**Kick-off: six-axis robot arm for machine tending**

Integrators who build loading cells for lathes and machining centres want a floor-mounted industrial robot arm with six rotary axes. They buy in batches, install it themselves and repair it on site. We plan 400 a year.

**Work**
- Payload 10 kg at the flange. Its centre of mass may lie 150 mm ahead of the flange and 100 mm off the flange's axis, in any attitude.
- Reach 1464 mm from the base's vertical axis to the wrist centre.
- The base turns at least ±150°, the forearm rolls at least ±170°, and the wrist bends at least ±100°.
- Speed at least 150°/s on the first three axes and 240°/s on the wrist axes.
- Repeatability ±0.1 mm.
- Two shifts a day, at 0 to 40 °C, in coolant mist and fine swarf.

**Interfaces**
- Floor plate: four M16 bolts on a 270 mm square.
- Tool: ISO 9409-1-40-4-M6.
- Supply: 200 V three-phase drives in a separate cabinet, which is not part of this project. Lines plug in at the rear of the base.
- Air: a 10 mm tube from the base to the elbow, where integrators mount their valves.

**Safety**
- If power fails, the arm must hold its load.
- The first three axes need hard stops that halt the loaded arm from full speed, in line with ISO 10218-1.

**Installation and service**
- Mass at most 200 kg. The hall crane lifts the arm in slings from above.
- A fitter must be able to find every axis's zero again without measuring equipment.
- The arm must keep its axis positions through a month without power, and while any consumable that preserves them is replaced.
- Any motor can be changed without taking the links apart.

Please come back with a layout, the drive sizing and a verdict on each point above.

---

**What the load asks of each joint**

The links are 180 mm from axis 1 to axis 2, 630 mm for the upper arm, a 70 mm elbow offset and 650 mm to the wrist centre. Reach is 180 + 630 + √(650² + 70²) = 1464 mm. The flange lies 115 mm further on, so the payload's centre can be 265 mm beyond the wrist centre and 100 mm aside, which is 283 mm away in a straight line.

At full stretch the payload loads axis 2 with 98.1 N × (1.284 + 0.283) m = 154 Nm. I estimate the arm's own weight at another 350 Nm, so about 500 Nm in all. On axis 3 the payload gives 98.1 × (0.654 + 0.283) = 92 Nm, and the links an estimated 70. Axes 4 and 5 see 98.1 × √(0.265² + 0.1²) = 28 Nm, plus a little for the wrist itself. Axis 6 sees 98.1 × 0.1 = 10 Nm.

**Drives that hold this without a balancer**

Axes 1 and 2 each get a 2 kW servo of 6.4 Nm and a cycloidal reducer. At 80% efficiency axis 2 has 6.4 × 121 × 0.8 = 620 Nm; I rate it at 610, against 500. A spring balancer would relieve it, but would add mass and a pivot to maintain for torque we already have.

Axis 3 has 2.4 × 126 × 0.8, about 240 Nm, against 160. The wrist uses strain-wave units. Axis 4 gives 1.27 × 75 × 0.7, about 66 Nm. Axis 5 gives 0.64 × 100 × 0.62 = 40 Nm, and axis 6 about 21 Nm.

Axis 1 carries no weight torque but must accelerate the arm. The payload's inertia is 10 × 1.73² = 30 kg m², and I estimate 45 for the rest. 610 / 75 = 8 rad/s², so 150°/s takes about a third of a second.

Each reducer has its own main bearings, which carry the next link. A separate slewing ring on axis 1 would take the space that the cables need.

**Thirteen lines past axis 1**

Six power leads, six encoder leads and the air tube must cross a joint that turns 330°. A hollow centre would suit them, but motor 1 stands on the axis with its sun gear in the reducer. Moving a 130 mm motor aside would need another gear stage and a wider turret.

Instead a rotary energy chain lies round the reducer's pedestal, at radius 119 mm with a 52 mm bend. It needs half the travel plus the bend: 343 + 163 = 506 mm. Twenty-two links of 25 mm give 550. A moulded trough, guide and duct turn with the turret and keep chain and leads off the fixed stop lug.

**One beam beside the elbow**

The upper arm is a single hollow beam on the far side, with motor 2 on the near side. A fork would need a second bearing where that 170 mm motor stands. The price is twist. About 40 kg from the elbow on, some 170 mm off the beam's middle, gives 67 Nm. At the waist, a closed section of about 113 × 56 mm with 7 mm walls sees 67,000 / (2 × 113 × 56 × 7), about 0.8 MPa of shear, which iron takes easily.

The leads for motors 3 to 6 and the air tube run up this beam in a 34 mm corrugated conduit, with a slack loop at each end. The shoulder loop has 615 mm free. The saddles' ribs enter the conduit's grooves, so neither loop can steal the other's slack.

**Wrist motors that fit between two belts**

Motor 6 cannot sit in the wrist: it is 98 mm long and the wrist body is 78 mm wide. Both wrist motors therefore lie across the forearm, 140 and 215 mm behind axis 5. One belt drives reducer 5 directly. The other drives a cross shaft on axis 5 and a pair of mitre gears to reducer 6.

Motor length is critical. Motor 5 starts at one belt pocket's floor, 48 mm off centre, and ends 50 mm off centre on the other side. Belt 6 runs there from 55.75 mm outwards, so a 110 mm motor would foul it. We need a short-bodied series.

The four wrist leads pass axis 4 through a tube inside its hollow shaft. About 1.1 m of slack between their clips spreads 190° of roll to roughly 170° a metre.

**Iron up to the elbow, aluminium beyond**

One kilogram at the wrist centre costs axis 2 9.81 × 1.284 = 12.6 Nm. Elbow, forearm and wrist are therefore A356, while base, turret and upper arm are ductile iron for stiffness and strong threads.

All are sand castings. At 400 a year this gives cored, closed shapes that die casting cannot make in one piece, and avoids the distortion of large weldments. It asks for draft, 2.5 mm of stock on machined faces and openings for the cores. Reducer pilots in iron are ground, and both cheeks of the fork are bored in one pass.

Flat covers and plates are laser-cut, and shafts, posts and flanges are turned. The three cable guides are moulded in PA6 because each curved section comes out in one piece with its screw posts or seats. Motors, reducers, belts, bearings, gears, chain, glands and connectors are bought.

**Stops and zeros**

Steel posts, 24 mm across in 28 mm deep sockets, wear polyurethane sleeves and meet cast lugs 1 to 1.5° past the working range. Axis 1 at 199°/s carries ½ × 75 × 3.47², about 450 J. An 8 mm sleeve cannot absorb that, so the post is meant to bend, at an estimated 60 kN, and be replaced.

Every joint has a 3 mm notch on each side. A plain 3 mm gauge laid across both finds zero.

**Building and servicing it**

Base, chain track and reducer 1 come first. The turret is lowered with its harness already in the guides, then motor 1 drops into its well. Reducer 2, upper arm, motor 2, elbow, forearm and wrist follow.

The forearm's eight screws are reached through the fork, and a rubber plug then closes that hole. Motor 4 slides with its bracket to free its belt. The four wrist leads run through that belt's loop, so they must be unplugged and drawn back out of the tube before a new belt goes on. Motors 5 and 6 come out sideways under the belt covers. A lithium pack keeps the encoders' positions for about 5 Ah / 0.6 mA = 8300 h without power. Its board has two battery sockets, each behind its own diode, so the new pack goes in before the old one comes out.

**Verdict against the brief**

- **Payload:** met on static torque; the tightest joint is axis 2, 500 against 610 Nm. The tilting loads on the reducers' bearings are still to be confirmed with their supplier.
- **Reach:** met, 1464 mm.
- **Travel:** met, with ±165° at the base, ±190° at the forearm and ±120° at the wrist.
- **Speed:** met by the gearing. The slowest main axis makes 174°/s and the slowest wrist axis 272°/s, with all motors below 5000 rpm.
- **Repeatability, two-shift duty, 0 to 40 °C, and sealing against mist and swarf:** to be tested.
- **Interfaces:** met for floor, flange, supply and air. There are no signal cores for the tool, so integrators must route their own.
- **Holding on power failure:** every motor has a spring-applied brake. Brake 2 must hold about 500 / 121 = 4.1 Nm; to be tested.
- **Hard stops:** to be tested. After a full-speed crash the posts of axes 1 and 2 are renewed, and the elbow's aluminium socket is inspected.
- **Mass:** not shown yet. The estimate is 172 kg against 200, but heavier castings could bring it near 190, so their masses must be worked out from the model and the arm weighed.
- **Lifting:** three eyes are provided; to be tested. One sling passes close to the upper arm and needs a pad.
- **Zeros:** met, with the gauge.
- **Stored positions:** met, 8300 h against about 720.
- **Changing motors:** met, but the arm must be propped first, because each motor contains its axis's brake. The service manual is still to be written, and before release it must say how: for motors 2 and 3 the links beyond hang taut from the hall crane, slung on the side to which they would fall, and for a wrist motor the tool comes off first.

Besides the points above, one trade-off and two open points remain. The shoulder loop stands out about 400 mm from axis 1, and the cell must leave that free. The conduit must tolerate a 70 mm dynamic bend radius. Neither that rating nor the short motors' length is yet confirmed with a supplier; both must be before release.

design.py (build123d, millimetres) builds the pieces and their assembly, and ends with product, the parts list, where each made piece names the folder of its shop programs. Its other words: bodies: what moves as one, the first standing still; joins: how the copies of a body hold; joints: a tree, each at 0 in the pose drawn; couples: gears, screws, belts and cables; cables: drawn only; order: each copy with the way it comes from, and how far; show: about six seconds of the product at work; stands: false if it is held, hung or bolted down; mounted: what a wall, door or bench holds; yearly: how many are made in a year; spec: the ratings, loads, sizes and flows of such a product; drives: what moves each axis; tools: tool points with their payload. Part 1 of 5:

FILE: design.py
"""Six-axis industrial robot arm: 10 kg at the flange, 1464 mm to the wrist centre."""

import math
from collections import defaultdict
from functools import cache
from typing import NamedTuple

from build123d import *


# ---------------------------------------------------------------- Axes
SHOULDER_AHEAD, SHOULDER_HEIGHT = 180, 380
UPPER_ARM = 630
ELBOW_OFFSET = 70
FOREARM = 650
WRIST = 115
POSE = (30, 37, 1, 0, 0, 0)  # axes 1 to 6, from: arm forward, upper arm upright, forearm level
LIMITS = ((-165, 165), (-145, 80), (-75, 145), (-190, 190), (-120, 120), (-360, 360))
OVERRUN = 1  # from a software limit to its buffer

# ---------------------------------------------------------------- Shop sizes
DRAFT = 1.2
SHUT_OFF = 3  # the draft of moulded walls beside which the mould's halves shut on each other
STOCK = 2.5  # on the machined faces of castings
FIT, SPIGOT_FIT = 0.03, 0.02  # off a shaft that slides into an H7 bore, and off a spigot that centres in one
SEAT_GRIP = 0.015  # N7, for the outer rings of bearings, which are sealed and have C3 play
DOWEL_GRIP, DOWEL_SLOT = 0.02, 1  # off a hole that a dowel is pressed into; so much longer than wide is a dowel's slot
EDGE_BREAK = 0.3  # the programs break the castings' open machined edges so far, which are drawn sharp
LEAD_IN, SEAL_LEAD = 0.5, (1.2, 30)  # the second, across and angle, where an O-ring enters
NOTCH, NOTCH_DEEP, NOTCH_LONG = 3, 2, 8  # zero marks: at zero, a 3 mm gauge lies in a notch on each side of the joint
PITCH = {3: 0.5, 4: 0.7, 5: 0.8, 6: 1, 8: 1.25, 10: 1.5, 12: 1.75, 16: 2, 20: 1.5, 32: 1.5}
CORE = {3: 2.5, 4: 3.3, 5: 4.2, 6: 5, 8: 6.8, 10: 8.5, 12: 10.2, 20: 18.5, 32: 30.5}
CLEAR = {3: 3.4, 4: 4.5, 5: 5.5, 6: 6.6, 8: 9, 10: 11, 12: 13.5, 16: 18}
HEAD = {3: 5.5, 4: 7, 5: 8.5, 6: 10, 8: 13, 10: 16, 12: 18, 16: 24}
KEY = {3: 2.5, 4: 3, 5: 4, 6: 5, 8: 6, 10: 8, 12: 10, 16: 14}
DRILL_POINT, JIG_DRILL_POINT = 140, 118
COUNTERSINK = 2.24  # of the diameter, ISO 10642
CORD, GROOVE_DEPTH, GROOVE_WIDTH = 2, 1.5, 2.8  # O-rings
UP, DOWN, FAR, NEAR, AHEAD, BACK = (0, 0, 1), (0, 0, -1), (0, 1, 0), (0, -1, 0), (-1, 0, 0), (1, 0, 0)


# ---------------------------------------------------------------- Bought drives
class Servo(NamedTuple):
    """An AC servo with brake and absolute encoder. z = 0 is its flange face, the shaft points to +z, the sockets to +x."""
    frame: float
    flange: float
    pilot: float
    pilot_length: float
    pcd: float
    screw: int
    shaft: float
    shaft_length: float
    shoulder: float
    key: float
    end_screw: int
    stator_end: float
    brake_end: float
    length: float
    cap: float


class Cycloid(NamedTuple):
    """A two-stage cycloidal reducer. z = 0 is the seat of its case, the carrier looks to +z."""
    flange: float
    flange_height: float
    pilot: float
    pilot_length: float
    nose_height: float
    carrier: float
    face: float
    pcd: float
    screw: int
    carrier_pcd: float
    carrier_screw: int
    carrier_screws: int
    hollow: float
    play: float


class Wave(NamedTuple):
    """A strain-wave unit with its crossed roller bearing. z = 0 is its seat, the output looks to +z."""
    flange: float
    flange_z: tuple
    pilot: float
    body: float
    back: float
    front: float
    output: float
    face: float
    cup: float
    cup_z: tuple
    pcd: float
    screw: int
    screws: int
    output_pcd: float
    output_screw: int
    output_screws: int
    dowel: int
    dowel_r: float
    dowel_depth: float


SERVO_2000 = Servo(130, 12, 110, 6, 145, 8, 22, 55, 8, 8, 6, 98, 132, 170, 84)
SERVO_750 = Servo(80, 8, 70, 3, 90, 6, 19, 35, 6, 6, 6, 78, 110, 134, 62)
SERVO_200 = Servo(60, 7, 50, 3, 70, 4, 14, 15.5, 4, 5, 5, 50, 78, 98, 48)  # a short-bodied series, its shaft cut to order
SERVO_400 = SERVO_200._replace(shaft_length=25.5, shoulder=14, stator_end=76, brake_end=104, length=124)  # its longer shaft leaves the belt a way in
SHAFT_SEAL = (6, 6)  # across, long
CYCLOID_100 = Cycloid(189, 25, 160, 25, 48, 140, 55, 175, 8, 96, 12, 9, 41, SPIGOT_FIT)
CYCLOID_42 = Cycloid(159, 20, 136, 22, 33, 118, 40, 148, 6, 92, 10, 6, 35, 0.06)  # its pilot's bore is in aluminium, milled and not ground
CASE_SCREWS, CARRIER_PILOT, CARRIER_FACE_SEAL, CARRIER_RIM_SEAL = 16, 5, 56, 12  # the rim's O-ring is so much smaller than the carrier
WAVE_32 = Wave(142, (0, 14), 120, 120, -22, 33, 100, 40, 82, (-14, 22), 132, 5, 12, 54, 6, 8, 6, 42, 6)
WAVE_20 = Wave(86, (-5, 0), 70, 70, -5, 19, 56, 22, 51, (2, 14), 78, 4, 12, 32, 6, 8, 4, 19.5, 5)
WAVE_17 = Wave(78, (0, 10), 48, 60, -4, 34, 44, 38, 42, (2, 24), 69, 4, 6, 17, 4, 6, 5, 17, 6)
OUTPUT_BOSS, INPUT_BEARING_Z, END_SCREW_WAY, GENERATOR_WEB = (20, 4), -3.5, 9.5, 4  # the first two on reducer 5, the others on reducer 6
HOLLOW_SHAFT, HOLLOW_BORE, HOLLOW_END, HOLLOW_PCD = 48, 36, -28, 42
EYE_STUD, SLING_STUD, ACCESS_PLUG, LUG_THICK, LUG_END = 20.5, 13, 9, 1, (0, -18, 2.5)
CONNECTOR_FOOT, BATTERY_FOOT = 4, 2
BUFFER_D, BUFFER_BORE, BUFFER_LENGTH = 40, 23.5, 24
POST_D, POST_SPIGOT, POST_HEAD, POST_SINK = 24, 28, (28, 2), 11
CONDUIT_SEAT, SEAL_THICK, SEAL_SQUEEZE = 12, 10, 1.2  # the conduit's end over its gland's face; rubber round motor 1's and 2's leads
CONDUIT_D, GLAND_THREAD, GLAND_LENGTH, UNION_THREAD, FITTING_THREAD, SADDLE_THICK = 34, 32, 28, 20, 10, 1.5
SADDLE_RIB = (1.5, 1.2)  # how far it reaches into a groove of the conduit, and its width


# ---------------------------------------------------------------- Harness
class Strand(NamedTuple):
    """A lead or tube: its diameter, its place across the chain and out from the chain's bend, the angle of its seat in the cable guide,
    and its angle round the air tube in the conduit."""
    d: float
    across: float
    out: float
    seat: float
    angle: float = None


POWER_LEADS = (Strand(8, -12.5, 8.8, 16), Strand(8, 12.5, 8.8, 130), Strand(7, 7, 1.2, 93, 112), Strand(6, 4, 8.8, 81, 62), Strand(6, 14, 1.2, 98, 160), Strand(6, 0, 1.2, 76, 16))  # motors 1 to 6
ENCODER_LEADS = (Strand(6, -13.5, 1.2, 22), Strand(6, 13, -7, 124), Strand(5, -6.5, 1.2, 71, 333), Strand(5, 0, -7.8, 103, 204), Strand(5, 6.5, -7.8, 108, 248), Strand(5, -3.5, 8.8, 66, 291))
AIR_TUBE = Strand(10, -11, -7.8, 87)
ARM_STRANDS, BUNDLE_R = (*POWER_LEADS[2:], *ENCODER_LEADS[2:], AIR_TUBE), 9.3
CHAIN_R, CHAIN_BEND, CHAIN_SIZE, CHAIN_WALL, CHAIN_END, CHAIN_ANGLE = 119, 52, (41, 32), 3, 30, -8  # a rotary energy chain round axis 1; both ends stand at this angle
CHAIN_LINKS, CHAIN_PITCH, LINK_BAR, LINK_SIDE, LINK_KNUCKLE = 22, 25, 8, 18, 14
CHAIN_SCREWS = (-11, 10)  # place and pitch of an end's screws
TRACK_R, TRACK_ANGLES, TRACK_THICK, TRACK_SCREWS = (102, 140), (-200, -18), 4, (-190, -135, -80, -26)
RAIL_ANGLES, RAIL_GAP, RAIL_TAIL = (-15, 115), 2, (32, 30)  # under the upper run; radius and angle of the lead-in at each end
RAIL_LUGS, RAIL_LUG, RAIL_SCREW_R = (0, 45, 108), (134, 16, 12), 109  # a lug's reach, width and height
CLAMP_R, CLAMP_THICK, BASE_CLAMP_HEIGHT, CLAMP_PITCH, TURRET_CLAMP_Z = (98.5, 117), 20, 36, 12, (203, 227)
GUIDE_WALL, GUIDE_PLAY, TROUGH_ANGLES, TROUGH_LIP, GUIDE_ANGLES = 2.5, 1, (-186, -18), 10, (1, 135)
COMB_R, COMB_Z, COMB_TIP, COMB_MOUTH = 107.5, (186, 189), 104, 0.8  # a seat's mouth is this share of its lead
HANGER_R, HANGER_D, HANGER_BORE, HANGER_GRIP, DUCT_SCREW_R = 109, 15, 10, 3, 89
TROUGH_HANGERS, GUIDE_HANGERS = (-154, -92, -30), (7, 52, 116)
CLIP_BORE, CLIP_WALL, CLIP_WIDTH, CLIP_REACH = 12, 2, 12, 17  # cushioned P-clips, which close tighter than the four wrist leads lie, on each side of axis 4
WRIST_BUNDLE, COIL_R, COIL_Z, COIL_START, COIL_QUARTERS = 13.3, (40, 30), (284, 326), 45, 10  # across the four, and their slack in the forearm's neck
BAR_AT, BAR_SIZE, BAR_FEET, BAR_HOLES, BAR_WAYS, BAR_PITCH, BAR_BORE = (65, 40), (90, 10, 12.5), (8, 1.5), 78, 10, 7, (4.2, 9)  # the earth bar, on the rear plate's inside

# ---------------------------------------------------------------- Base
FOOT_HALF, FOOT_TOP, FOOT_BLEND, FOOT_BOLTS, FOOT_SEAT, FOOT_SPOT = 160, 31, 12, 270, 29, 30
PAD, PAD_HEIGHT, PAD_X, PAD_Y = 76, 8, (-120, 131), 120
DRUM_R, DRUM_TOP, DRUM_INSIDE = 157, 192, 146
BOX_END, BOX_TOP, BOX_NECK, BOX_FLARE, BOX_WALL = 287, 160, 106, (158, 206), 8
FOOT_EDGE, BOX_BLEND = 3, ((84, 131), 114, 40)  # where the box's side leaves the drum, its corner and its radius
BOX_FLOOR, RING_FLOOR, FLOOR_UNDER = 17, 23, 3  # the floor of the drum carries the pedestal
THROAT_HALF, THROAT_TOP, THROAT_END, THROAT_CORNER = 86, 142, 170, 25  # the way from the box into the drum
WINDOW_HALF, WINDOW_Z = 125, (34, 134)
PEDESTAL_R, PEDESTAL_ROOT, PEDESTAL_WALL, PEDESTAL_TOP, SUMP = 96, 16, 11, 150, 120  # its wall tapers from the root
LIP_R, LIP_TOP, LABYRINTH_GAP = 149.5, 198, 2  # the lip that stands inside the turret's skirt
STOP_1_R, LUG_1_R, LUG_1_BOTTOM, LUG_1_PLAY = 124, 120, 171, 1
BLOCK_END, BLOCK_HALF = 184, 26
DRAIN_Z, DRAIN_Y, WEEP_R, BOX_WEEP, EARTH_ANGLE, NOTCH_1_ANGLE = 90, 70, 124, (230, 0), 60, 120
PLATE_HALF, PLATE_Z, PLATE_THICK = 146, (14, 154), 4
PLATE_MIDDLE = sum(PLATE_Z) / 2
CONNECTOR_Y, CONNECTOR_CUT, CONNECTOR_HOLES, CONNECTOR_BACK = (95, 35), (35, 65), (32, 83), 18  # size 10B panel cut-out
AIR_SPOT, EARTH_SPOT = (-10, 28), (-10, -8)
LID_Y, LID_SIZE, LID_WINDOW, LID_HOLES, LID_THICK = -78, 98, 78, 88, 2
BOARD_SIZE, BOARD_HOLES, BOARD_THICK, BOARD_UP, STANDOFF, STANDOFF_D = (68, 34), (60, 26), 1.6, 19, 8, 4.2
BATTERY_DOWN, BATTERY_LUGS = 19, 64
SOCKET_X, SOCKET_Y = (-20, -6, 20), 8  # two for batteries, one for the encoders
RATING_SIZE, RATING_AT, RATING_THICK = (58, 106), (243, -72), 0.8

# ---------------------------------------------------------------- Turret
DISC_R, DISC_BOTTOM, DISC_TOP, DISC_WALL = 156, 194, 254, 10
WELL_R, WELL_INSIDE, WELL_RIM, WELL_SLOPE, WELL_FLOOR = 110, 100, 335, 28, 238
HUB_R, HUB_FLOOR, HUB_ROOM, HUB_HOLE, BULKHEAD_HALF = 86, 222, 124, 52, 26
ADAPTER_SEAT, ADAPTER_D, ADAPTER_THICK, ADAPTER_PILOT, ADAPTER_PCD = 244, 172, 16, 9, 152
VENT_R, VENT_ANGLE, WELL_DRAIN_ANGLE, WELL_DRAIN_D = 72, -78, 128, 8
HATCH_HALF, HATCH_TOP, HATCH_WALL = 65, 288, 11
ENTRY_HALF, ENTRY_SILL, ENTRY_Z = 14, 260, 272  # where motor 1's leads leave the hatch
BARREL_R, WALL_THICK, MOTOR_2_FACE, SEAT_2 = 107, 88, -2, 90
BRACKET = ((-SHOULDER_AHEAD, SHOULDER_HEIGHT, BARREL_R), (-102, 378, 184), (-146, 208, 10), (-90, 208, 10))
CHAMBER_2_R, CHAMBER_2_Y, PORT_2_R = 92, (22, 60), 85
PORT_2_ANGLES, VENT_2_ANGLE = (180, 270), 55  # round axis 2: grease inlet, drain at the bottom and vent at the top
LEAD_HOLE_AT, LEAD_HOLE_D, LEAD_PITCH = (-136, 281), 36, 11
STOP_2_R, STOP_2_SEAT, STOP_2_BOSS, STOP_2_ROOT, WELL_CLEAR, BUTTRESS_SPAN = 124, 112, 38, 56, 90, 18
EYE_R, EYE_SEAT, EYE_ANGLE, EYE_TURN, PLUG_R, PLUG_SPREAD = 139, 32, -88, 0, 126, 35
SLING_R, SLING_ANGLES, SLING_BOSS = 137, (46, 100), (22, 16)
OUTLET_FACE, OUTLET_Z = 153, 221
MARK_SIZE, MARK_TIP, MARK_HOLES, MARK_2_Y, MARK_3_Y = (14, 24, 4), 5, 12, 74, 86

# ---------------------------------------------------------------- Upper arm
ARM_HUBS, ARM_WAIST, ARM_WAIST_AT, ARM_SWEEP = (103, 83), 60, 360, 1250
ARM_NEAR, ARM_FAR, ARM_PARTING, ARM_CRANK, ARM_BEVEL, ARM_WALL = 145, 208, 166, 2, 12, 7
SKIRT_FACE, SKIRT_BORE, SKIRT_FLOOR, SKIRT_STEP = 93, 193, 127, 164
HUB_THICK, HUB_OPENING, HUB_COVER_D, HUB_COVER_PCD, HUB_COVER_Y, PLUG_BOSS = 18, 118, 140, 129, (203, 181), 22
LUG_2, LUG_2_TOP = (16, 98, 140), 120  # half width, from, to
LUG_3, LUG_3_TOP, LUG_BLEND = (14, 89, 118), 105, 3
SLOT_Z, SLOT_LENGTH, SLOT_WIDTH = 311, 38, 10
SADDLES, SADDLE_HOLES = ((225, 203), (430, 196)), 54  # along the arm, face

# ---------------------------------------------------------------- Elbow
LOBES = ((0, 0, 87), (-57, 16, 146), (-92, 72, 90), (-135, -85, -70))
COVER_FACE, DOME_TOP, DOME_R, ELBOW_WALL, ELBOW_RIM = -100, 86, 70, 6, 15
ELBOW_BARREL_R, ELBOW_BARREL_END, SEAT_3, MOTOR_3_FACE, MOTOR_3_WALL, PORT_3_R = 86, 118, 85, 40, 19, 50
NOSE_R, NOSE_END, NOSE_BLEND, NOSE_BORE, SEAT_4 = 80, 228, 25, 144, 194
COVER_HEIGHT, COVER_EDGE, COVER_WALL, COVER_GRIP, COVER_INSET, COVER_DRAFT = 15, 8, 4.5, 8, 10, 2
COVER_SCREWS = ((2, 124), (2, 226), (0, 245), (1, 0), (1, 60))  # lobe, angle
STOP_3_R, STOP_3_SEAT, STOP_3_BOSS, MARK_3_PAD = 107, 98, 44, 93
STOP_3_WEB, STOP_3_DEPTH = (60, 44), 50  # the web's root: radius and half width
INLET_AT, UNION_AT, INLET_FACE = (-72, 122), (-10, 122), 88
MOTOR_3_SPOT, USER_SPOTS = (85, 16), ((-102, 70), (-62, 85))
MOTOR_4_FACE, MOTOR_4_RISE, BRACKET_TRAVEL = -112, 40, (-9, 3)
SHELF_FACE, SHELF_THICK, SHELF_X, SHELF_Z = -58, 14, (-100, -78), 46
TONGUE, TONGUE_HEIGHT, KEYWAY_DEPTH, KEYWAY_Z = 10, 2.5, 3, (21, 64)  # keeps the bracket square to the belt while it slides
ELBOW_CLIP_AT = (-38, 55)
BRACKET_HALF, BRACKET_WALL, BRACKET_FOOT = 30, 7, (32, 80, 44)  # the foot: from, to, and how far it reaches under the motor

# ---------------------------------------------------------------- Forearm and wrist
NECK_GAP, NECK_WALL, NECK_FLOOR, NECK_HOLE, NECK_SPOT = 1, 6, 12, 42, 70
NECK = ((81, 229), (81, 238, 12), (62, 282, 150), (53.4, 343, 200), (50, 385), (50, 400))
NECK_BLEND = 8
SIDE_R, SIDE_REAR, SIDE_FACE = 52, 398, 54
FORK_HALF, CROTCH, CROTCH_EDGE, CROTCH_HOLE = 40.5, 556, 10, 70
POCKET_R, POCKET_FLOOR, OPENING_HALF, OPENING_Z = 43.5, 48, 32, (390, 544)
SIDE_SCREW_R, SIDE_SCREW_IN = 47.5, 35
SIDE_COVER_HEIGHT, SIDE_COVER_EDGE, SIDE_COVER_GRIP = 20, 12, 9
SIDE_COVER_RELIEF = 2  # a milled step inside the rim, which clears the heads of the cheeks' screws
MOTOR_PLATE, MOTOR_PLATE_HOLES, BELT_TRAVEL = (85, 64), (74, 40), 5
HOLDER_X, HOLDER_NECK, HOLDER_SCREWS, HOLDER_CLIP, HOLDER_EDGE = 16, (391, 402), ((-7, 381), (5, 381)), (35, 364), 7  # its clip's screw: in from the pocket's floor, and along the forearm
TUBE_D, TUBE_BORE, TUBE_START, TUBE_NOSE = 33, 28, 118, 5
NECK_RING, WRIST_RING = (66, TUBE_D, 3), (43.5, 21, 1.5)  # under the output screws: outside, bore, thickness
WRIST_R, WRIST_HALF, WRIST_NOSE_R, SEAT_6 = 47, 39, 38.5, 62
WRIST_ROOM, WRIST_WALL, WRIST_RECESS, GEAR_WAY = 44, 5, 73, 28
TRUNNION_SEAT, TRUNNION_FLANGE, TRUNNION_THICK, TRUNNION_PCD = 26, 66, 6, 54
BEARING_6902, BEARING_6002, BEARING_6808 = (15, 19.2, 28, 7), (15, 20.4, 32, 9), (40, 44, 52, 7)  # bore, inner ring, outside, width
BEARING_6803, BEARING_688 = (17, 19.9, 26, 5), (8, 10.6, 16, 5)
CROSS_BEARINGS, OUTPUT_BEARINGS, CHEEK_BEARING = (22, 41), (24, 33), 42
FLOAT_PLAY, CAP_SPRING, CAP_SPIGOT = 0.02, (47, 51.5, 1.5), 7  # the spring as fitted: bore, outside, length
SLEEVE_ROOM = 0.3  # the nose sleeve is so much shorter than its room, so that reducer 6 always reaches its seat
NOSE_SHIM = (26, 31.9, 0.25)  # under the nose sleeve, chosen to leave 0.05 of that room at most
WASHER = (6.4, 12, 1.6)
SHIM = (8.05, 14, 0.3)  # behind each mitre gear, chosen to set the mesh
MITRE_MODULE, MITRE_TEETH, MITRE_FACE, MITRE_BORE, MITRE_BACK = 1.25, 20, 5, 8, 19
LOCK_NUT, THREAD_RELIEF, TAIL_D, TAIL_FLAT, TAIL_END = (12, 22, 6), (10.6, 2), 10, 4, 74
# Tool flange: ISO 9409-1-40-4-M6
TOOL_D, TOOL_SPIGOT, TOOL_STEP, TOOL_RECESS, TOOL_RECESS_DEPTH, TOOL_PCD, TOOL_PILOT = 58, 50, 6, 25, 10.5, 40, 3
NOTCH_6_ANGLE = 60

# ---------------------------------------------------------------- Belts, 5 mm round-tooth pitch
BELT_PITCH, BELT_WIDTH, BELT_BACK, PITCH_LINE, GROOVE_R, GROOVE_DEEP = 5, 8, 1.6, 0.57, 1.6, 2.2
PULLEY_TEETH, HOLLOW_TEETH = 24, 36
PULLEY_HUB, PULLEY_HUB_LENGTH, PULLEY_FLANGE, PULLEY_RIM, PULLEY_FACE = 23, 2, 43, 1.5, 8.5
PULLEY_LENGTH = PULLEY_HUB_LENGTH + PULLEY_RIM + PULLEY_FACE
FLANGE_HUB, FLANGE_THICK = 22, 4
BELT_4, BELT_5, BELT_6 = 275, 400, 550

# ================================================================ Sketches and features
def polygon(*corners):
    """A face through (x, y) corners; (x, y, r) is rounded."""
    spots, bends = [Vector(*c[:2]) for c in corners], []
    for k, (corner, here) in enumerate(zip(corners, spots)):
        if len(corner) == 2:
            bends.append((here,))
            continue
        back, on = (spots[k - 1] - here).normalized(), (spots[(k + 1) % len(spots)] - here).normalized()
        half, r = math.acos(back.dot(on)) / 2, corner[2]
        leg = r / math.tan(half)
        bends.append((here + back * leg, here + (back + on).normalized() * (r / math.sin(half) - r), here + on * leg))
    return joined(bends)


def tangents(circles):
    """Where a band that is laid anticlockwise round (x, y, r) circles meets and leaves each; a negative r presses from outside."""
    normals = []
    for (x0, y0, r0), (x1, y1, r1) in zip(circles, [*circles[1:], circles[0]]):
        normals.append(math.atan2(y1 - y0, x1 - x0) - math.acos((r0 - r1) / math.hypot(x1 - x0, y1 - y0)))
    bends = []
    for k, (x, y, r) in enumerate(circles):
        first = normals[k - 1]
        sweep = (normals[k] - first) % math.tau - (math.tau if r < 0 else 0)
        bends.append(tuple(Vector(x + r * math.cos(first + sweep * t), y + r * math.sin(first + sweep * t)) for t in (0, 0.5, 1)))
    return bends


def wrap(circles, grow=0.0):
    """The face inside that band, grown all round."""
    return joined(tangents([(x, y, r + grow) for x, y, r in circles]))


def joined(bends):
    edges = []
    for bend, following in zip(bends, [*bends[1:], bends[0]]):
        if len(bend) == 3:
            edges.append(Edge.make_three_point_arc(*bend))
        if (following[0] - bend[-1]).length > 1e-6:
            edges.append(Edge.make_line(bend[-1], following[0]))
    face = Face(Wire(edges))
    return face if face.normal_at().Z > 0 else -face


def disc(d, x=0.0, y=0.0):
    return Face(Wire.make_circle(d / 2, Plane((x, y, 0))))


def oblong(x0, y0, x1, y1, r=None):
    return polygon(*[(x, y, r) if r else (x, y) for x, y in ((x0, y0), (x1, y0), (x1, y1), (x0, y1))])


def level(z):
    return Plane.XY.offset(z)


def side(y):
    """The x-z sketch plane at y; it looks toward -y."""
    return Plane.XZ.offset(-y)


def facing(origin, way):
    """The plane of a face that looks along way."""
    return Plane(origin, x_dir=(0, 1, 0) if abs(way[0]) > 0.9 else (1, 0, 0), z_dir=way)


def drafted(at, outline, height, angle=DRAFT, mode=Mode.ADD):
    """Extrudes an outline from a plane, either way, narrowing by the draft."""
    solid = Solid.extrude_taper(outline, outline.normal_at() * abs(height), angle)
    add((solid if height > 0 else solid.mirror(Plane.XY)).moved(at.location), mode=mode)


def ridged(face, pull):
    """Drafts the stock on a face that the mould's parting crosses."""
    for half in (-1, 1):
        split(bisect_by=Plane(face.origin, z_dir=face.z_dir + Vector(pull) * half * math.tan(math.radians(DRAFT))), keep=Keep.BOTTOM)


def turn(profile, at=Plane.XY, mode=Mode.ADD):
    """Revolves (radius, height) corners about the normal of a plane."""
    revolve(at.location * (Plane.XZ * polygon(*profile)), Axis(at.origin, at.z_dir), mode=mode)


def bore(at, d, depth, mouth=LEAD_IN, angle=45, above=0.0):
    """A machined bore down from a face, with its lead-in; above clears what stands over the face."""
    lip = [(d / 2 + mouth, 0), (d / 2, -mouth / math.tan(math.radians(angle)))] if mouth else [(d / 2, 0)]
    turn([(0, above), *([(d / 2 + mouth, above)] if above else []), *lip, (d / 2, -depth), (0, -depth)], at, Mode.SUBTRACT)


def edges_at(part, axis, value):
    """The edges that lie wholly at this place along the axis."""
    k = "XYZ".index(axis)
    return ShapeList(e for e in part.edges() if all(abs(tuple(e.position_at(t))[k] - value) < 1e-3 for t in (0, 0.3, 0.7, 1)))


def spigot(d):
    return d - SPIGOT_FIT


def xyz(vector):
    return [round(v, 4) + 0 for v in vector]


def polar(r, angle):
    return r * math.cos(math.radians(angle)), r * math.sin(math.radians(angle))


def lean(height, angle=DRAFT):
    """How far a drafted wall leans over this height."""
    return height * math.tan(math.radians(angle))


def sector(profile, start, end):
    """Revolves (radius, height) corners about z between two angles, and drafts both ends."""
    revolve(Rot(0, 0, start) * (Plane.XZ * polygon(*profile)), Axis.Z, end - start)
    for way in (start - 90, end + 90):
        split(bisect_by=Plane((0, 0, min(corner[1] for corner in profile) - 1), z_dir=(*polar(1, way), lean(1))), keep=Keep.BOTTOM)


def rim(face, r, angle):
    """A place on the edge of a joint's face, with x pointing outward."""
    return Plane(face.location * Rot(0, 0, angle) * Pos(r, 0))


def notch(at, length=NOTCH_LONG, deep=NOTCH_DEEP):
    """A zero mark, down from a rim."""
    extrude(at * wrap([(NOTCH / 2 - deep, 0, NOTCH / 2), (NOTCH, 0, NOTCH / 2)]), -length, mode=Mode.SUBTRACT)


def radial(angle, r, z):
    """A face that looks away from axis 1."""
    return Plane((*polar(r, angle), z), x_dir=(*polar(1, angle + 90), 0), z_dir=(*polar(1, angle), 0))


def circle_of(at, pcd, count, start=0.0):
    return [at.location * Pos(*polar(pcd / 2, start + 360 * k / count)) for k in range(count)]


def spots_at(points, way):
    return [facing(p, way).location for p in points]


def lifted(spots, height):
    return [s * Pos(0, 0, height) for s in spots]


def turned_over(spots):
    return [s * Rot(180, 0, 0) for s in spots]


class Holes(NamedTuple):
    """Like holes, each going down from its place. Threads are drawn at their major diameter."""
    at: list
    d: float
    depth: float
    kind: str = "clear"  # clear or "tapped through" pass the wall; "tapped", "drilled" and "reamed" are blind
    sink: tuple = ()  # counterbore: diameter, depth
    cone: float = 0  # countersink: diameter

    @property
    def drill(self):
        return CORE[self.d] if "tapped" in self.kind else round(self.d - 0.2, 1) if self.kind == "reamed" else self.d

    @property
    def drilled(self):
        """The depth of the drill's full diameter."""
        return self.depth + (2 * PITCH[self.d] if self.kind == "tapped" else 1 if self.kind == "reamed" else 0)

    @property
    def point(self):
        return self.drill / 2 / math.tan(math.radians(DRILL_POINT / 2))

    @property
    def threads(self):
        return [{"male": False, "d": self.d, "pitch": PITCH[self.d], "from": xyz(s.position), "to": xyz((s * Pos(0, 0, -self.depth)).position)} for s in self.at]


def drill(*sets):
    tools = []
    for holes in sets:
        r, depth = holes.d / 2, holes.depth
        mouth = [(holes.sink[0] / 2, 0), (holes.sink[0] / 2, -holes.sink[1]), (r, -holes.sink[1])] if holes.sink else [(r, 0)]
        mouth = [(holes.cone / 2, 0), (r, r - holes.cone / 2)] if holes.cone else mouth
        step = [(holes.drill / 2, -depth), (holes.drill / 2, -holes.drilled)] if holes.kind in ("tapped", "reamed") else []
        tip = -depth if holes.kind in ("clear", "tapped through") else -holes.drilled - holes.point
        tool = Solid.revolve(Plane.XZ * polygon((0, 0), *mouth, (r, -depth), *step, (0, tip)), 360, Axis.Z)
        tools += [tool.moved(s) for s in holes.at]
    add(tools, mode=Mode.SUBTRACT)


# ================================================================ Sizes that follow, and the faces that parts sit on
def pitch_r(teeth):
    return teeth * BELT_PITCH / math.tau


def centres(belt, small, large):
    run = belt - (small + large) * BELT_PITCH / 2
    return (run + math.sqrt(run**2 - 8 * (pitch_r(large) - pitch_r(small)) ** 2)) / 4


def stop_angles(axis, lug_half, radius):
    """Where an axis's two buffers stand, from its zero."""
    clear = OVERRUN + math.degrees(math.asin((lug_half + BUFFER_D / 2) / radius))
    return LIMITS[axis - 1][0] - clear, LIMITS[axis - 1][1] + clear


def case_spots(seat, unit):
    return circle_of(seat, unit.pcd, CASE_SCREWS, 180 / CASE_SCREWS)


def carrier_spots(seat, unit):
    return circle_of(seat.offset(unit.face), unit.carrier_pcd, unit.carrier_screws, 90)


def wave_spots(seat, unit):
    return circle_of(seat, unit.pcd, unit.screws, 180 / unit.screws)


def output_spots(seat, unit):
    return circle_of(seat.offset(unit.face), unit.output_pcd, unit.output_screws, 180 / unit.output_screws)


def dowel_spots(seat, unit):
    return circle_of(seat.offset(unit.face), 2 * unit.dowel_r, 1, 180)


def dowel_hole(seat, unit):
    """In the piece that sits on a strain-wave unit's output. The dowel is pressed into it, and slips into the unit."""
    return Holes(turned_over(dowel_spots(seat, unit)), unit.dowel - DOWEL_GRIP, unit.dowel_depth + 0.5, "reamed")


def post_taps(seats, kind="tapped"):
    """In the floor of each stop post's socket."""
    return Holes([seat.offset(-POST_SPIGOT).location for seat in seats], 8, 14 if kind == "tapped" else 18, kind)


def gland_spot(strand):
    return polar(BUNDLE_R, strand.angle) if strand.angle else (0, 0)


def motor_spots(face, servo):
    return circle_of(face, servo.pcd, 4, 45)


def corners_of(at, width, height):
    return [at.location * Pos(x * width / 2, y * height / 2) for x, y in ((1, 1), (-1, 1), (-1, -1), (1, -1))]


def pair_of(at, dx, dy=0.0):
    return [at.location * Pos(k * dx / 2, k * dy / 2) for k in (-1, 1)]


REDUCER_1 = level(PEDESTAL_TOP)
REDUCER_2 = facing((-SHOULDER_AHEAD, SEAT_2, SHOULDER_HEIGHT), FAR)
CARRIER_2, CARRIER_3 = facing((0, SEAT_2, 0), FAR), facing((0, SEAT_3, UPPER_ARM), FAR)
REDUCER_3 = facing((0, SEAT_3, 0), FAR)
AXIS_4 = facing((0, 0, ELBOW_OFFSET), AHEAD)
REDUCER_4, OUTPUT_4 = AXIS_4.offset(SEAT_4), level(SEAT_4)
REDUCER_5, OUTPUT_5 = facing((0, -POCKET_FLOOR, FOREARM), FAR), facing((0, -POCKET_FLOOR, 0), FAR)
REDUCER_6 = level(SEAT_6)
MOTOR_2_SEAT, MOTOR_3_SEAT = facing((-SHOULDER_AHEAD, MOTOR_2_FACE, SHOULDER_HEIGHT), NEAR), facing((0, MOTOR_3_FACE, 0), NEAR)
MOTOR_4_Y = -math.sqrt(centres(BELT_4, PULLEY_TEETH, HOLLOW_TEETH) ** 2 - MOTOR_4_RISE**2)
MOTOR_5_SEAT = facing((0, -POCKET_FLOOR, FOREARM - centres(BELT_5, PULLEY_TEETH, PULLEY_TEETH)), NEAR)
MOTOR_6_SEAT = facing((0, POCKET_FLOOR, FOREARM - centres(BELT_6, PULLEY_TEETH, PULLEY_TEETH)), FAR)
CHAIN_LOW = RING_FLOOR + TRACK_THICK + CHAIN_SIZE[1] / 2
CHAIN_HIGH = CHAIN_LOW + 2 * CHAIN_BEND
BASE_CLAMP_FOOT, TURRET_CLAMP_FOOT = (z + CHAIN_SIZE[1] / 2 for z in (CHAIN_LOW, CHAIN_HIGH))
CHAIN_SIDES = (CHAIN_R - CHAIN_SIZE[0] / 2, CHAIN_R + CHAIN_SIZE[0] / 2)
CHAIN_UNDER = CHAIN_HIGH - CHAIN_SIZE[1] / 2
RAIL_SEAT = CHAIN_UNDER - RAIL_GAP - TRACK_THICK
BASE_CLAMP_SCREWS = [BASE_CLAMP_FOOT + BASE_CLAMP_HEIGHT - 8 - k * CLAMP_PITCH for k in (0, 1)]
TURRET_CLAMP_SCREWS = [(sum(TURRET_CLAMP_Z) + k * CLAMP_PITCH) / 2 for k in (-1, 1)]


# ================================================================ Base
BASE_REAR = facing((BOX_END, 0, PLATE_MIDDLE), BACK)
ACCESS, DRAIN_SEAT = (facing((0, y, DRAIN_Z), FAR) for y in (DRUM_R - 1, PEDESTAL_R))
NOTCH_1_BASE = rim(level(DRUM_TOP), DRUM_R - (DRUM_TOP - PAD_HEIGHT) * math.tan(math.radians(DRAFT)), NOTCH_1_ANGLE)
FOOT_HOLES = Holes(corners_of(level(FOOT_SEAT), FOOT_BOLTS, FOOT_BOLTS), CLEAR[16], FOOT_SEAT)
PEDESTAL_TAPS = Holes(case_spots(REDUCER_1, CYCLOID_100), 8, 18, "tapped")
TRACK_SPOTS = [polar(CHAIN_R, angle) for angle in TRACK_SCREWS]
TRACK_TAPS = Holes([Pos(*s, RING_FLOOR) for s in TRACK_SPOTS], 4, 8, "tapped")
RAIL_SPOTS = [polar(RAIL_SCREW_R, angle) for angle in RAIL_LUGS]
RAIL_TAPS = Holes([Pos(*s, RAIL_SEAT) for s in RAIL_SPOTS], 4, 8, "tapped")
PLATE_SPOTS = [(y, z) for y in (-137, -45, 45, 137) for z in (-61, 61)]
PLATE_TAPS = Holes([BASE_REAR.location * Pos(*s) for s in PLATE_SPOTS], 5, 9, "tapped")
WEEP_HOLES = Holes(circle_of(level(RING_FLOOR), 2 * WEEP_R, 6, 30), 8, RING_FLOOR)
BOX_WEEP_HOLE = Holes(spots_at([(*BOX_WEEP, PAD_HEIGHT)], DOWN), 8, BOX_FLOOR - PAD_HEIGHT)
BASE_EARTH_TAP = Holes([Pos(*polar(WEEP_R, EARTH_ANGLE), RING_FLOOR)], 6, 10, "tapped")
BASE_CLAMP_TAPS = Holes([radial(CHAIN_ANGLE, CLAMP_R[0], z).location for z in BASE_CLAMP_SCREWS], 5, 9, "tapped")
ACCESS_TAP = Holes([ACCESS.location], UNION_THREAD, 12, "tapped through")
DRAIN_TAP = Holes([DRAIN_SEAT.location], 10, 14, "tapped")
DRAIN_WAY = Holes([DRAIN_SEAT.location], 5, PEDESTAL_R - DRAIN_Y, "drilled")
SUMP_WAY = Holes(spots_at([(0, DRAIN_Y, SUMP)], UP), 6, SUMP - DRAIN_Z + 4, "drilled")


def box_plan(inset, end):
    neck, half, (start, stop) = BOX_NECK - inset, FOOT_HALF - inset, (x + inset / 2 for x in BOX_FLARE)
    (x, y), corner, r = BOX_BLEND
    flank = [(x, y - inset), (corner, neck, r), (start, neck, 25), (stop, half, 25), (end, half, 6)]
    return polygon(*((x, -y, *r) for x, y, *r in flank), *flank[::-1])


@cache
def base_outside():
    """Foot, drum and connector box as cast; the mould parts under the foot."""
    with BuildPart() as base:
        drafted(level(PAD_HEIGHT), box_plan(0, BOX_END + STOCK + lean(BOX_TOP)), BOX_TOP - PAD_HEIGHT)
        fillet(edges_at(base.part, "Z", BOX_TOP), 2.5)
        foot = polygon((-FOOT_HALF, -FOOT_HALF, 16), (240, -FOOT_HALF), (240, FOOT_HALF), (-FOOT_HALF, FOOT_HALF, 16))
        with BuildPart() as slab:
            drafted(level(PAD_HEIGHT), foot, FOOT_TOP - PAD_HEIGHT)
            fillet(edges_at(slab.part, "Z", FOOT_TOP), FOOT_EDGE)
        top = LIP_TOP + STOCK
        turn([(0, PAD_HEIGHT), (DRUM_R, PAD_HEIGHT), (DRUM_R - lean(top - PAD_HEIGHT), top), (0, top)])
        # The drum sweeps into the foot, and the blend runs out at the foot's edges
        with BuildPart(mode=Mode.PRIVATE) as blend:
            r, z = DRUM_R - 1, FOOT_TOP - 0.3
            turn([(0, z - FOOT_EDGE), (r + FOOT_BLEND + 1, z - FOOT_EDGE), (r + FOOT_BLEND + 1, z), (r, z, FOOT_BLEND), (r, z + FOOT_BLEND + 1), (0, z + FOOT_BLEND + 1)])
            drafted(level(PAD_HEIGHT), foot, BOX_TOP, mode=Mode.INTERSECT)
        add(blend.part)
        drafted(level(BOX_TOP - 2), oblong(DRUM_INSIDE - 10, -BLOCK_HALF, BLOCK_END, BLOCK_HALF, 6), DRUM_TOP + STOCK - BOX_TOP + 2)  # backs the lug of axis 1
        turn([(0, FLOOR_UNDER), (DRUM_INSIDE - 4, FLOOR_UNDER), (DRUM_INSIDE + 4, PAD_HEIGHT), (0, PAD_HEIGHT)])
        for x in PAD_X:
            for y in (-PAD_Y, PAD_Y):
                drafted(level(PAD_HEIGHT), oblong(x - PAD / 2, y - PAD / 2, x + PAD / 2, y + PAD / 2, 15), -PAD_HEIGHT - STOCK, 5)
    return base.part


@cache
def pedestal_core():
    """The pedestal is hollow from below, with a rib for the grease drain"""
    root, roof = PEDESTAL_R - PEDESTAL_ROOT, SUMP - PEDESTAL_WALL
    with BuildPart() as core:
        turn([(0, FLOOR_UNDER - 1), (root, FLOOR_UNDER - 1), (root, RING_FLOOR + 12, 100), (PEDESTAL_R - PEDESTAL_WALL, roof, 8), (0, roof)])
        extrude(level(DRAIN_Z - 12) * oblong(-10, DRAIN_Y - 9, 10, PEDESTAL_R, 8), roof, mode=Mode.SUBTRACT)
    return core.part


def lug_1_plan():
    """The stop lug of axis 1, with a cradle for the buffer on each flank"""
    angle = 180 - LIMITS[0][1] - OVERRUN
    wedge = polygon(*((LUG_1_R, way * LUG_1_R * math.tan(math.radians(angle))) for way in (1, -1)), *(polar(DRUM_R, way * angle) for way in (-1, 1)))
    return wedge.cut(*(disc(BUFFER_D + 2 * LUG_1_PLAY, *polar(STOP_1_R, way * angle)) for way in (-1, 1))).face()


@cache
def base_core():
    """The ring in which the harness loops, the grease sump and the room in the box"""
    top, pilot = LIP_TOP + 2 * STOCK, CYCLOID_100.pilot / 2 - STOCK
    with BuildPart() as core:
        drafted(level(BOX_FLOOR), box_plan(BOX_WALL, BOX_END - 14), BOX_TOP - BOX_WALL - BOX_FLOOR)
        fillet([*edges_at(core.part, "Z", BOX_FLOOR), *edges_at(core.part, "Z", BOX_TOP - BOX_WALL)], 3)
        split(bisect_by=Plane.YZ.offset(THROAT_END), keep=Keep.TOP)
        extrude(Plane.YZ.offset(THROAT_END) * oblong(-THROAT_HALF, RING_FLOOR, THROAT_HALF, THROAT_TOP, THROAT_CORNER), PEDESTAL_R + 10 - THROAT_END)
        turn([(0, SUMP), (pilot, SUMP, 4), (pilot, PEDESTAL_TOP + STOCK), (PEDESTAL_R, PEDESTAL_TOP + STOCK), (PEDESTAL_R, RING_FLOOR, 6), (DRUM_INSIDE, RING_FLOOR, 6), (DRUM_INSIDE, top), (0, top)])
        extrude(Plane.YZ.offset(BOX_END - 20) * oblong(-WINDOW_HALF, WINDOW_Z[0], WINDOW_HALF, WINDOW_Z[1], 10), 30)
        extrude(level(LUG_1_BOTTOM) * lug_1_plan(), LIP_TOP + STOCK - LUG_1_BOTTOM, mode=Mode.SUBTRACT)
        extrude(radial(CHAIN_ANGLE, CLAMP_R[0], BASE_CLAMP_FOOT) * oblong(-CLAMP_THICK / 2 - 2, 1, CLAMP_THICK / 2 + 2, BASE_CLAMP_HEIGHT + 2, 3), -5, mode=Mode.SUBTRACT)
        reach, width, height = RAIL_LUG
        for angle in RAIL_LUGS:
            extrude(Rot(0, 0, angle) * (side(0) * polygon((PEDESTAL_R - 2, RAIL_SEAT - height - 6), (reach, RAIL_SEAT - height + 6, 3), (reach, RAIL_SEAT), (PEDESTAL_R - 2, RAIL_SEAT))), width / 2, both=True, mode=Mode.SUBTRACT)
    return core.part


@cache
def make_base():
    with BuildPart() as base:
        add(base_outside())
        add(base_core(), mode=Mode.SUBTRACT)
        add(pedestal_core(), mode=Mode.SUBTRACT)
        for face in (facing((0, 0, 0), DOWN), level(LIP_TOP), BASE_REAR):
            split(bisect_by=face, keep=Keep.BOTTOM)
        extrude(level(DRUM_TOP) * (disc(2 * BLOCK_END + 20) - disc(2 * LIP_R)).face(), LIP_TOP - DRUM_TOP, mode=Mode.SUBTRACT)
        extrude(REDUCER_1 * disc(2 * PEDESTAL_R + 1), 30, mode=Mode.SUBTRACT)
        bore(REDUCER_1, CYCLOID_100.pilot, CYCLOID_100.pilot_length + 1, *SEAL_LEAD)
        notch(NOTCH_1_BASE)
        for spot in FOOT_HOLES.at:
            extrude(Plane(spot) * disc(FOOT_SPOT), 5, mode=Mode.SUBTRACT)
        drill(FOOT_HOLES, WEEP_HOLES, BOX_WEEP_HOLE, PEDESTAL_TAPS, TRACK_TAPS, RAIL_TAPS, PLATE_TAPS, ACCESS_TAP, DRAIN_TAP, BASE_EARTH_TAP, BASE_CLAMP_TAPS)
        drill(DRAIN_WAY)
        drill(SUMP_WAY)
    return base.part


# ================================================================ Turret
HUB_FACE = PEDESTAL_TOP + CYCLOID_100.face
HUB_MOUTH = facing((0, 0, HUB_FACE - CARRIER_PILOT), DOWN)
STOP_1 = facing((-STOP_1_R, 0, HUB_MOUTH.origin.Z), DOWN)
NOTCH_1_TURRET = rim(facing((0, 0, DISC_BOTTOM), DOWN), DISC_R, -NOTCH_1_ANGLE)
EYE = facing((*polar(EYE_R, EYE_ANGLE), DISC_TOP - 2), UP)
SLING_EYES = [facing((*polar(SLING_R, angle), DISC_TOP - 1), UP) for angle in SLING_ANGLES]
OUTLET = facing((0, OUTLET_FACE, OUTLET_Z), FAR)
MARK_2 = facing((-SHOULDER_AHEAD, MARK_2_Y, SHOULDER_HEIGHT + BARREL_R - 3), UP)
ENTRY = radial(0, WELL_INSIDE, ENTRY_Z)
LEAD_HOLE = facing((LEAD_HOLE_AT[0], 0, LEAD_HOLE_AT[1]), NEAR)
STOP_2_ANGLES = stop_angles(2, LUG_2[0], STOP_2_R)
STOPS_2 = [facing((-SHOULDER_AHEAD + polar(STOP_2_R, 90 - a)[0], STOP_2_SEAT, SHOULDER_HEIGHT + polar(STOP_2_R, 90 - a)[1]), FAR) for a in STOP_2_ANGLES]
TURRET_WALL = DISC_R - DISC_WALL
TURRET_CLAMP_HOLES = Holes([radial(CHAIN_ANGLE, DISC_R, z).location for z in TURRET_CLAMP_SCREWS], CLEAR[4], DISC_WALL + 1, cone=4 * COUNTERSINK + 0.6)

WELL_DRAIN = Holes([radial(WELL_DRAIN_ANGLE, DISC_R, WELL_FLOOR + WELL_DRAIN_D / 2 - 1).location], WELL_DRAIN_D, DISC_R - WELL_INSIDE + 6, "drilled")
TURRET_HOLES = Holes(lifted(carrier_spots(REDUCER_1, CYCLOID_100), HUB_FLOOR - HUB_FACE), CLEAR[12], HUB_FLOOR - HUB_FACE)
ADAPTER_TAPS = Holes(circle_of(level(ADAPTER_SEAT), ADAPTER_PCD, 4), 8, 16, "tapped")
STOP_1_TAP = post_taps([STOP_1])
EYE_TAP = Holes([EYE.location], 12, 24, "tapped")
TRANSPORT_TAPS = Holes(spots_at([(*polar(PLUG_R, EYE_ANGLE + a), DISC_TOP + 1) for a in (-PLUG_SPREAD, PLUG_SPREAD)], UP), 8, 13, "tapped through")
SLING_TAPS = Holes([eye.location for eye in SLING_EYES], 8, SLING_BOSS[1], "tapped through")
HATCH_SPOTS = [(x, y * (HATCH_HALF - HATCH_WALL / 2)) for x in (94, 134) for y in (-1, 1)]
HATCH_TAPS = Holes(spots_at([(*s, HATCH_TOP) for s in HATCH_SPOTS], UP), 4, 8, "tapped")
MARK_2_TAPS = Holes(pair_of(MARK_2, 0, MARK_HOLES), 4, 7.5, "tapped")
MOTOR_2_TAPS = Holes(motor_spots(MOTOR_2_SEAT, SERVO_2000), 8, 16, "tapped")
PORT_2_TAPS = Holes([MOTOR_2_SEAT.offset(MOTOR_2_FACE).location * Pos(*polar(PORT_2_R, angle)) for angle in PORT_2_ANGLES], 10, CHAMBER_2_Y[0] + 2, "tapped through")
VENT_2 = MOTOR_2_SEAT.offset(MOTOR_2_FACE - sum(CHAMBER_2_Y) / 2).location * radial(VENT_2_ANGLE, BARREL_R, 0).location
VENT_2_TAP = Holes([VENT_2], 10, BARREL_R - CHAMBER_2_R + 1, "tapped through")
HANGER_SPOTS = [polar(HANGER_R, angle) for angle in TROUGH_HANGERS + GUIDE_HANGERS]
DUCT_SPOTS = [polar(DUCT_SCREW_R, angle) for angle in GUIDE_HANGERS]
HANGER_TAPS = Holes(spots_at([(*s, HUB_MOUTH.origin.Z) for s in HANGER_SPOTS + DUCT_SPOTS], DOWN), 5, 12, "tapped")
LEAD_WAY = Holes([LEAD_HOLE.location], LEAD_HOLE_D, 13)
SHOULDER_TAPS = Holes(case_spots(REDUCER_2, CYCLOID_100), 8, 18, "tapped")
STOP_2_TAPS = post_taps(STOPS_2[:1]), post_taps(STOPS_2[1:], "tapped through")
OUTLET_TAP = Holes([OUTLET.location], GLAND_THREAD, 11, "tapped through")


def hatch_plan(inset):
    return (oblong(60, inset - HATCH_HALF, 170, HATCH_HALF - inset) & disc(2 * (DISC_R - 1 - inset))).face()


def buttress_plans():
    """Behind the two posts of axis 2, seen along it: the forward one runs on under the reducer, the other stands on the deck"""
    (front, rear), r = ((stop.origin.X, stop.origin.Z) for stop in STOPS_2), STOP_2_BOSS / 2
    x, z = polar(STOP_2_R, 90 - STOP_2_ANGLES[0] + BUTTRESS_SPAN)
    return wrap([(*front, r), (x - SHOULDER_AHEAD, z + SHOULDER_HEIGHT, r - 2)]), wrap([(*rear, r), (rear[0], DISC_TOP + r - DISC_WALL, r)])


def stop_2_web():
    """Ties the rear buttress to the barrel"""
    x, _, z = STOPS_2[1].origin
    return oblong(x - STOP_2_BOSS, DISC_TOP - DISC_WALL, x, z + STOP_2_BOSS / 2 - 1, 6)


@cache
def turret_outside():
    """Disc, motor well, cable hatch and shoulder wall as cast; the mould parts on the wall's face."""
    bottom = DISC_BOTTOM - STOCK - 4
    with BuildPart() as turret:
        turn([(0, bottom), (DISC_R, bottom), (DISC_R, DISC_TOP - 1, 7), (WELL_R, DISC_TOP + 1, 6), (WELL_R, 420), (0, 420)])
        split(bisect_by=level(WELL_RIM).rotated((0, WELL_SLOPE, 0)), keep=Keep.BOTTOM)
        extrude(level(DISC_TOP - 12) * hatch_plan(0), HATCH_TOP + STOCK - DISC_TOP + 12)
        extrude(EYE.offset(1) * disc(EYE_SEAT - 1), -8)  # carries the eye's collar over the rounded edge
        drafted(side(0), wrap(BRACKET), -WALL_THICK)
        # The wall sweeps into the disc's rim
        blend = 30
        x = -math.sqrt((DISC_R + blend) ** 2 - blend**2)
        sweep_in = polygon((x, 0), (x * DISC_R / (DISC_R + blend), -blend * DISC_R / (DISC_R + blend)), (20 - DISC_R, 0)) - disc(2 * blend + 0.2, x, -blend)
        with BuildPart(mode=Mode.PRIVATE) as web:
            extrude(level(bottom) * sweep_in.face(), DISC_TOP - 8 - bottom)
            extrude(side(0) * wrap(BRACKET), blend, mode=Mode.INTERSECT)
        add(web.part)
        ridged(facing((0, 0, bottom + 0.5), DOWN), FAR)
        half = SERVO_2000.frame / 2 + 3
        drafted(MOTOR_2_SEAT.offset(MOTOR_2_FACE), oblong(-half, -half, half, half, 20), STOCK - MOTOR_2_FACE, 10)
        drafted(REDUCER_2.offset(WALL_THICK - SEAT_2), disc(2 * ARM_HUBS[0] - 2), SEAT_2 + STOCK - WALL_THICK, 5)
        for plan in buttress_plans():
            drafted(side(STOP_2_ROOT), plan, STOP_2_ROOT - STOP_2_SEAT - STOCK, 1)
        drafted(side(STOP_2_ROOT), stop_2_web(), STOP_2_ROOT - WALL_THICK + 1, 1)
    return turret.part


@cache
def turret_core():
    """The motor well, the cable ring under the deck, and the ways from it into hatch and wall"""
    under, hub, room, rim = DISC_BOTTOM - 3 * STOCK, HUB_MOUTH.origin.Z - STOCK, HUB_ROOM / 2 - STOCK, DISC_R - DISC_WALL
    seat, deck = ADAPTER_SEAT + STOCK, DISC_TOP - DISC_WALL
    with BuildPart() as core:
        turn([(0, under), (rim, under), (rim, deck, 5), (WELL_R + 3, deck, 5), (WELL_INSIDE + 3, WELL_FLOOR - DISC_WALL, 5), (HUB_R, WELL_FLOOR - DISC_WALL, 5), (HUB_R, hub), (0, hub)])
        extrude(radial(WELL_DRAIN_ANGLE, HUB_R, WELL_FLOOR - 7) * oblong(-10, 0, 10, 20, 6), DISC_R - HUB_R, mode=Mode.SUBTRACT)
        extrude(EYE * disc(30), -32, mode=Mode.SUBTRACT)
        for eye in SLING_EYES:
            extrude(eye * disc(SLING_BOSS[0]), -SLING_BOSS[1], mode=Mode.SUBTRACT)
        turn([(0, under + 1), (HUB_HOLE / 2 - STOCK, under + 1), (HUB_HOLE / 2 - STOCK, HUB_FLOOR + STOCK), (room, HUB_FLOOR + STOCK), (room, seat), (HUB_R, seat), (HUB_R + 1, WELL_FLOOR, 4), (WELL_INSIDE, WELL_FLOOR, 4), (WELL_INSIDE, 460), (0, 460)])
        extrude(level(WELL_FLOOR - 8) * (hatch_plan(HATCH_WALL) - disc(2 * WELL_R + 2)).face(), HATCH_TOP + 2 * STOCK - WELL_FLOOR + 8)
        hollow = polygon((-113, 207, 4), (-113, 312, 4), (-240, 312), (-240, 277, 6), (-198, 236, 40), (-148, 207, 20)) - disc(2 * CHAMBER_2_R + 16, -SHOULDER_AHEAD, SHOULDER_HEIGHT)
        extrude(side(12) * hollow.face(), 24 - WALL_THICK)
        for angle in TROUGH_HANGERS + GUIDE_HANGERS:  # ribs on the hub, from which chain trough, cable guide and duct hang
            extrude(level(hub) * wrap([(*polar(r, angle), HANGER_D / 2) for r in (HUB_R - 4, HANGER_R)]), WELL_FLOOR - 4 - hub, mode=Mode.SUBTRACT)
        # Metal round the sockets of the stop posts
        extrude(level(hub) * oblong(-DISC_R - 4, -BULKHEAD_HALF, 10 - HUB_R, BULKHEAD_HALF), WELL_FLOOR - 6 - hub, mode=Mode.SUBTRACT)
        extrude(level(hub) * oblong(-DISC_R - 4, -BULKHEAD_HALF, -WELL_INSIDE - 3, BULKHEAD_HALF), DISC_TOP - hub, mode=Mode.SUBTRACT)
        extrude(side(STOP_2_ROOT + 2) * buttress_plans()[0], STOP_2_ROOT - WALL_THICK, mode=Mode.SUBTRACT)
        with BuildPart(mode=Mode.SUBTRACT):
            x, _, z = STOPS_2[1].origin
            extrude(side(STOP_2_ROOT) * oblong(x - STOP_2_BOSS, z - 40, x + STOP_2_BOSS / 2 + 1, z + STOP_2_BOSS / 2 + 1, 6), STOP_2_ROOT - STOP_2_SEAT)
            extrude(level(DISC_TOP) * disc(2 * WELL_CLEAR), SHOULDER_HEIGHT, mode=Mode.SUBTRACT)
    return core.part


@cache
def shoulder_core():
    """The grease chamber behind reducer 2"""
    at = facing((-SHOULDER_AHEAD, 0, SHOULDER_HEIGHT), FAR)
    motor, pilot, (front, back) = SERVO_2000.pilot / 2 - STOCK, CYCLOID_100.pilot / 2 - STOCK, CHAMBER_2_Y
    with BuildPart() as core:
        turn([(0, front), (CHAMBER_2_R, front, 5), (CHAMBER_2_R, back, 5), (0, back)], at)
        extrude(at * oblong(-100, -100, 70, 100, 20), back + 1, mode=Mode.INTERSECT)
        turn([(0, -8), (motor, -8), (motor, back - 1), (pilot, back - 1), (pilot, SEAT_2 + 2 * STOCK), (0, SEAT_2 + 2 * STOCK)], at)
    return core.part


@cache
def make_turret():
    with BuildPart() as turret:
        add(turret_outside())
        add(turret_core(), mode=Mode.SUBTRACT)
        add(shoulder_core(), mode=Mode.SUBTRACT)
        # Underside
        split(bisect_by=level(DISC_BOTTOM), keep=Keep.TOP)
        extrude(HUB_MOUTH * disc(2 * (LIP_R + LABYRINTH_GAP)), 10, mode=Mode.SUBTRACT)
        bore(HUB_MOUTH, CYCLOID_100.carrier, CARRIER_PILOT)
        bore(HUB_MOUTH, HUB_HOLE, ADAPTER_SEAT - HUB_FACE, 0)
        bore(STOP_1, POST_D, POST_SPIGOT)
        notch(NOTCH_1_TURRET)
        # Top
        extrude(level(ADAPTER_SEAT) * disc(2 * HUB_R + 4), 5, mode=Mode.SUBTRACT)
        bore(level(ADAPTER_SEAT), HUB_ROOM, ADAPTER_SEAT - HUB_FLOOR, *SEAL_LEAD)
        extrude(level(HATCH_TOP) * oblong(73, -HATCH_HALF - 2, 180, HATCH_HALF + 2, 10), 20, mode=Mode.SUBTRACT)
        extrude(level(ENTRY_SILL) * oblong(WELL_INSIDE - 5, -ENTRY_HALF, WELL_R + 5, ENTRY_HALF), HATCH_TOP - ENTRY_SILL, mode=Mode.SUBTRACT)
        for eye, d in ((EYE, EYE_SEAT), *((eye, SLING_BOSS[0]) for eye in SLING_EYES)):
            extrude(eye * disc(d), 8, mode=Mode.SUBTRACT)
        extrude(MARK_2 * oblong(-30, -14, 30, 40, 5), 8, mode=Mode.SUBTRACT)
        # Motor side
        extrude(MOTOR_2_SEAT * oblong(-69, -69, 69, 69, 10), 5, mode=Mode.SUBTRACT)
        bore(MOTOR_2_SEAT, SERVO_2000.pilot, CHAMBER_2_Y[0] - MOTOR_2_FACE + 1)
        # Arm side
        extrude(REDUCER_2 * disc(2 * ARM_HUBS[0]), 30, mode=Mode.SUBTRACT)
        bore(REDUCER_2, CYCLOID_100.pilot, CYCLOID_100.pilot_length + 1, *SEAL_LEAD)
        for stop in STOPS_2:
            extrude(stop * disc(BUFFER_D + 4), 5, mode=Mode.SUBTRACT)
            bore(stop, POST_D, POST_SPIGOT)
        extrude(OUTLET * disc(50), 5, mode=Mode.SUBTRACT)
        drill(TURRET_HOLES, ADAPTER_TAPS, STOP_1_TAP, EYE_TAP, TRANSPORT_TAPS, SLING_TAPS, HATCH_TAPS, MARK_2_TAPS, MOTOR_2_TAPS, PORT_2_TAPS, VENT_2_TAP, HANGER_TAPS, LEAD_WAY, SHOULDER_TAPS, *STOP_2_TAPS, OUTLET_TAP, TURRET_CLAMP_HOLES, WELL_DRAIN)
    return turret.part


# ================================================================ Upper arm
ARM_PLAN = ((0, 0, ARM_HUBS[0]), (ARM_WAIST + ARM_SWEEP, ARM_WAIST_AT, -ARM_SWEEP), (0, UPPER_ARM, ARM_HUBS[1]), (-ARM_WAIST - ARM_SWEEP, ARM_WAIST_AT, -ARM_SWEEP))
ARM_ENDS = ((CARRIER_2, CYCLOID_100), (CARRIER_3, CYCLOID_42))
HUB_MOUTHS = [facing(seat.offset(unit.face - CARRIER_PILOT).origin, NEAR) for seat, unit in ARM_ENDS]
HUB_FLOORS = [seat.offset(unit.face + HUB_THICK) for seat, unit in ARM_ENDS]
HUB_COVERS = [facing((0, y, z), FAR) for y, z in zip(HUB_COVER_Y, (0, UPPER_ARM))]
SADDLE_SEATS = [facing((0, y, z), FAR) for z, y in SADDLES]
SKIRT = facing((0, SKIRT_FACE, 0), NEAR)
NOTCH_2_ARM, NOTCH_3_ARM = rim(SKIRT, ARM_HUBS[0] - 2, 90), rim(facing((0, LUG_3_TOP, UPPER_ARM), NEAR), LUG_3[2], -90)
NOTCH_3_SIZE = NOTCH_DEEP, LUG_3[2] - LUG_3[1] + 1  # a groove along the lug
HUB_HOLES = [Holes(lifted(carrier_spots(seat, unit), HUB_THICK), CLEAR[unit.carrier_screw], HUB_THICK) for seat, unit in ARM_ENDS]
HUB_PLUG_TAPS = Holes([floor.offset(STOCK).location for floor in HUB_FLOORS], 10, HUB_THICK + CARRIER_PILOT + 2 * STOCK, "tapped through")
HUB_PLUG_SINKS = Holes([mouth.offset(-CARRIER_PILOT).location for mouth in HUB_MOUTHS], CLEAR[12], 5, "drilled")  # for the fixture's screw heads
HUB_COVER_TAPS = Holes([s for cover in HUB_COVERS for s in circle_of(cover, HUB_COVER_PCD, 4, 45)], 4, 9, "tapped through")
SADDLE_TAPS = Holes([s for seat in SADDLE_SEATS for s in pair_of(seat, SADDLE_HOLES)], 5, 12, "tapped through")
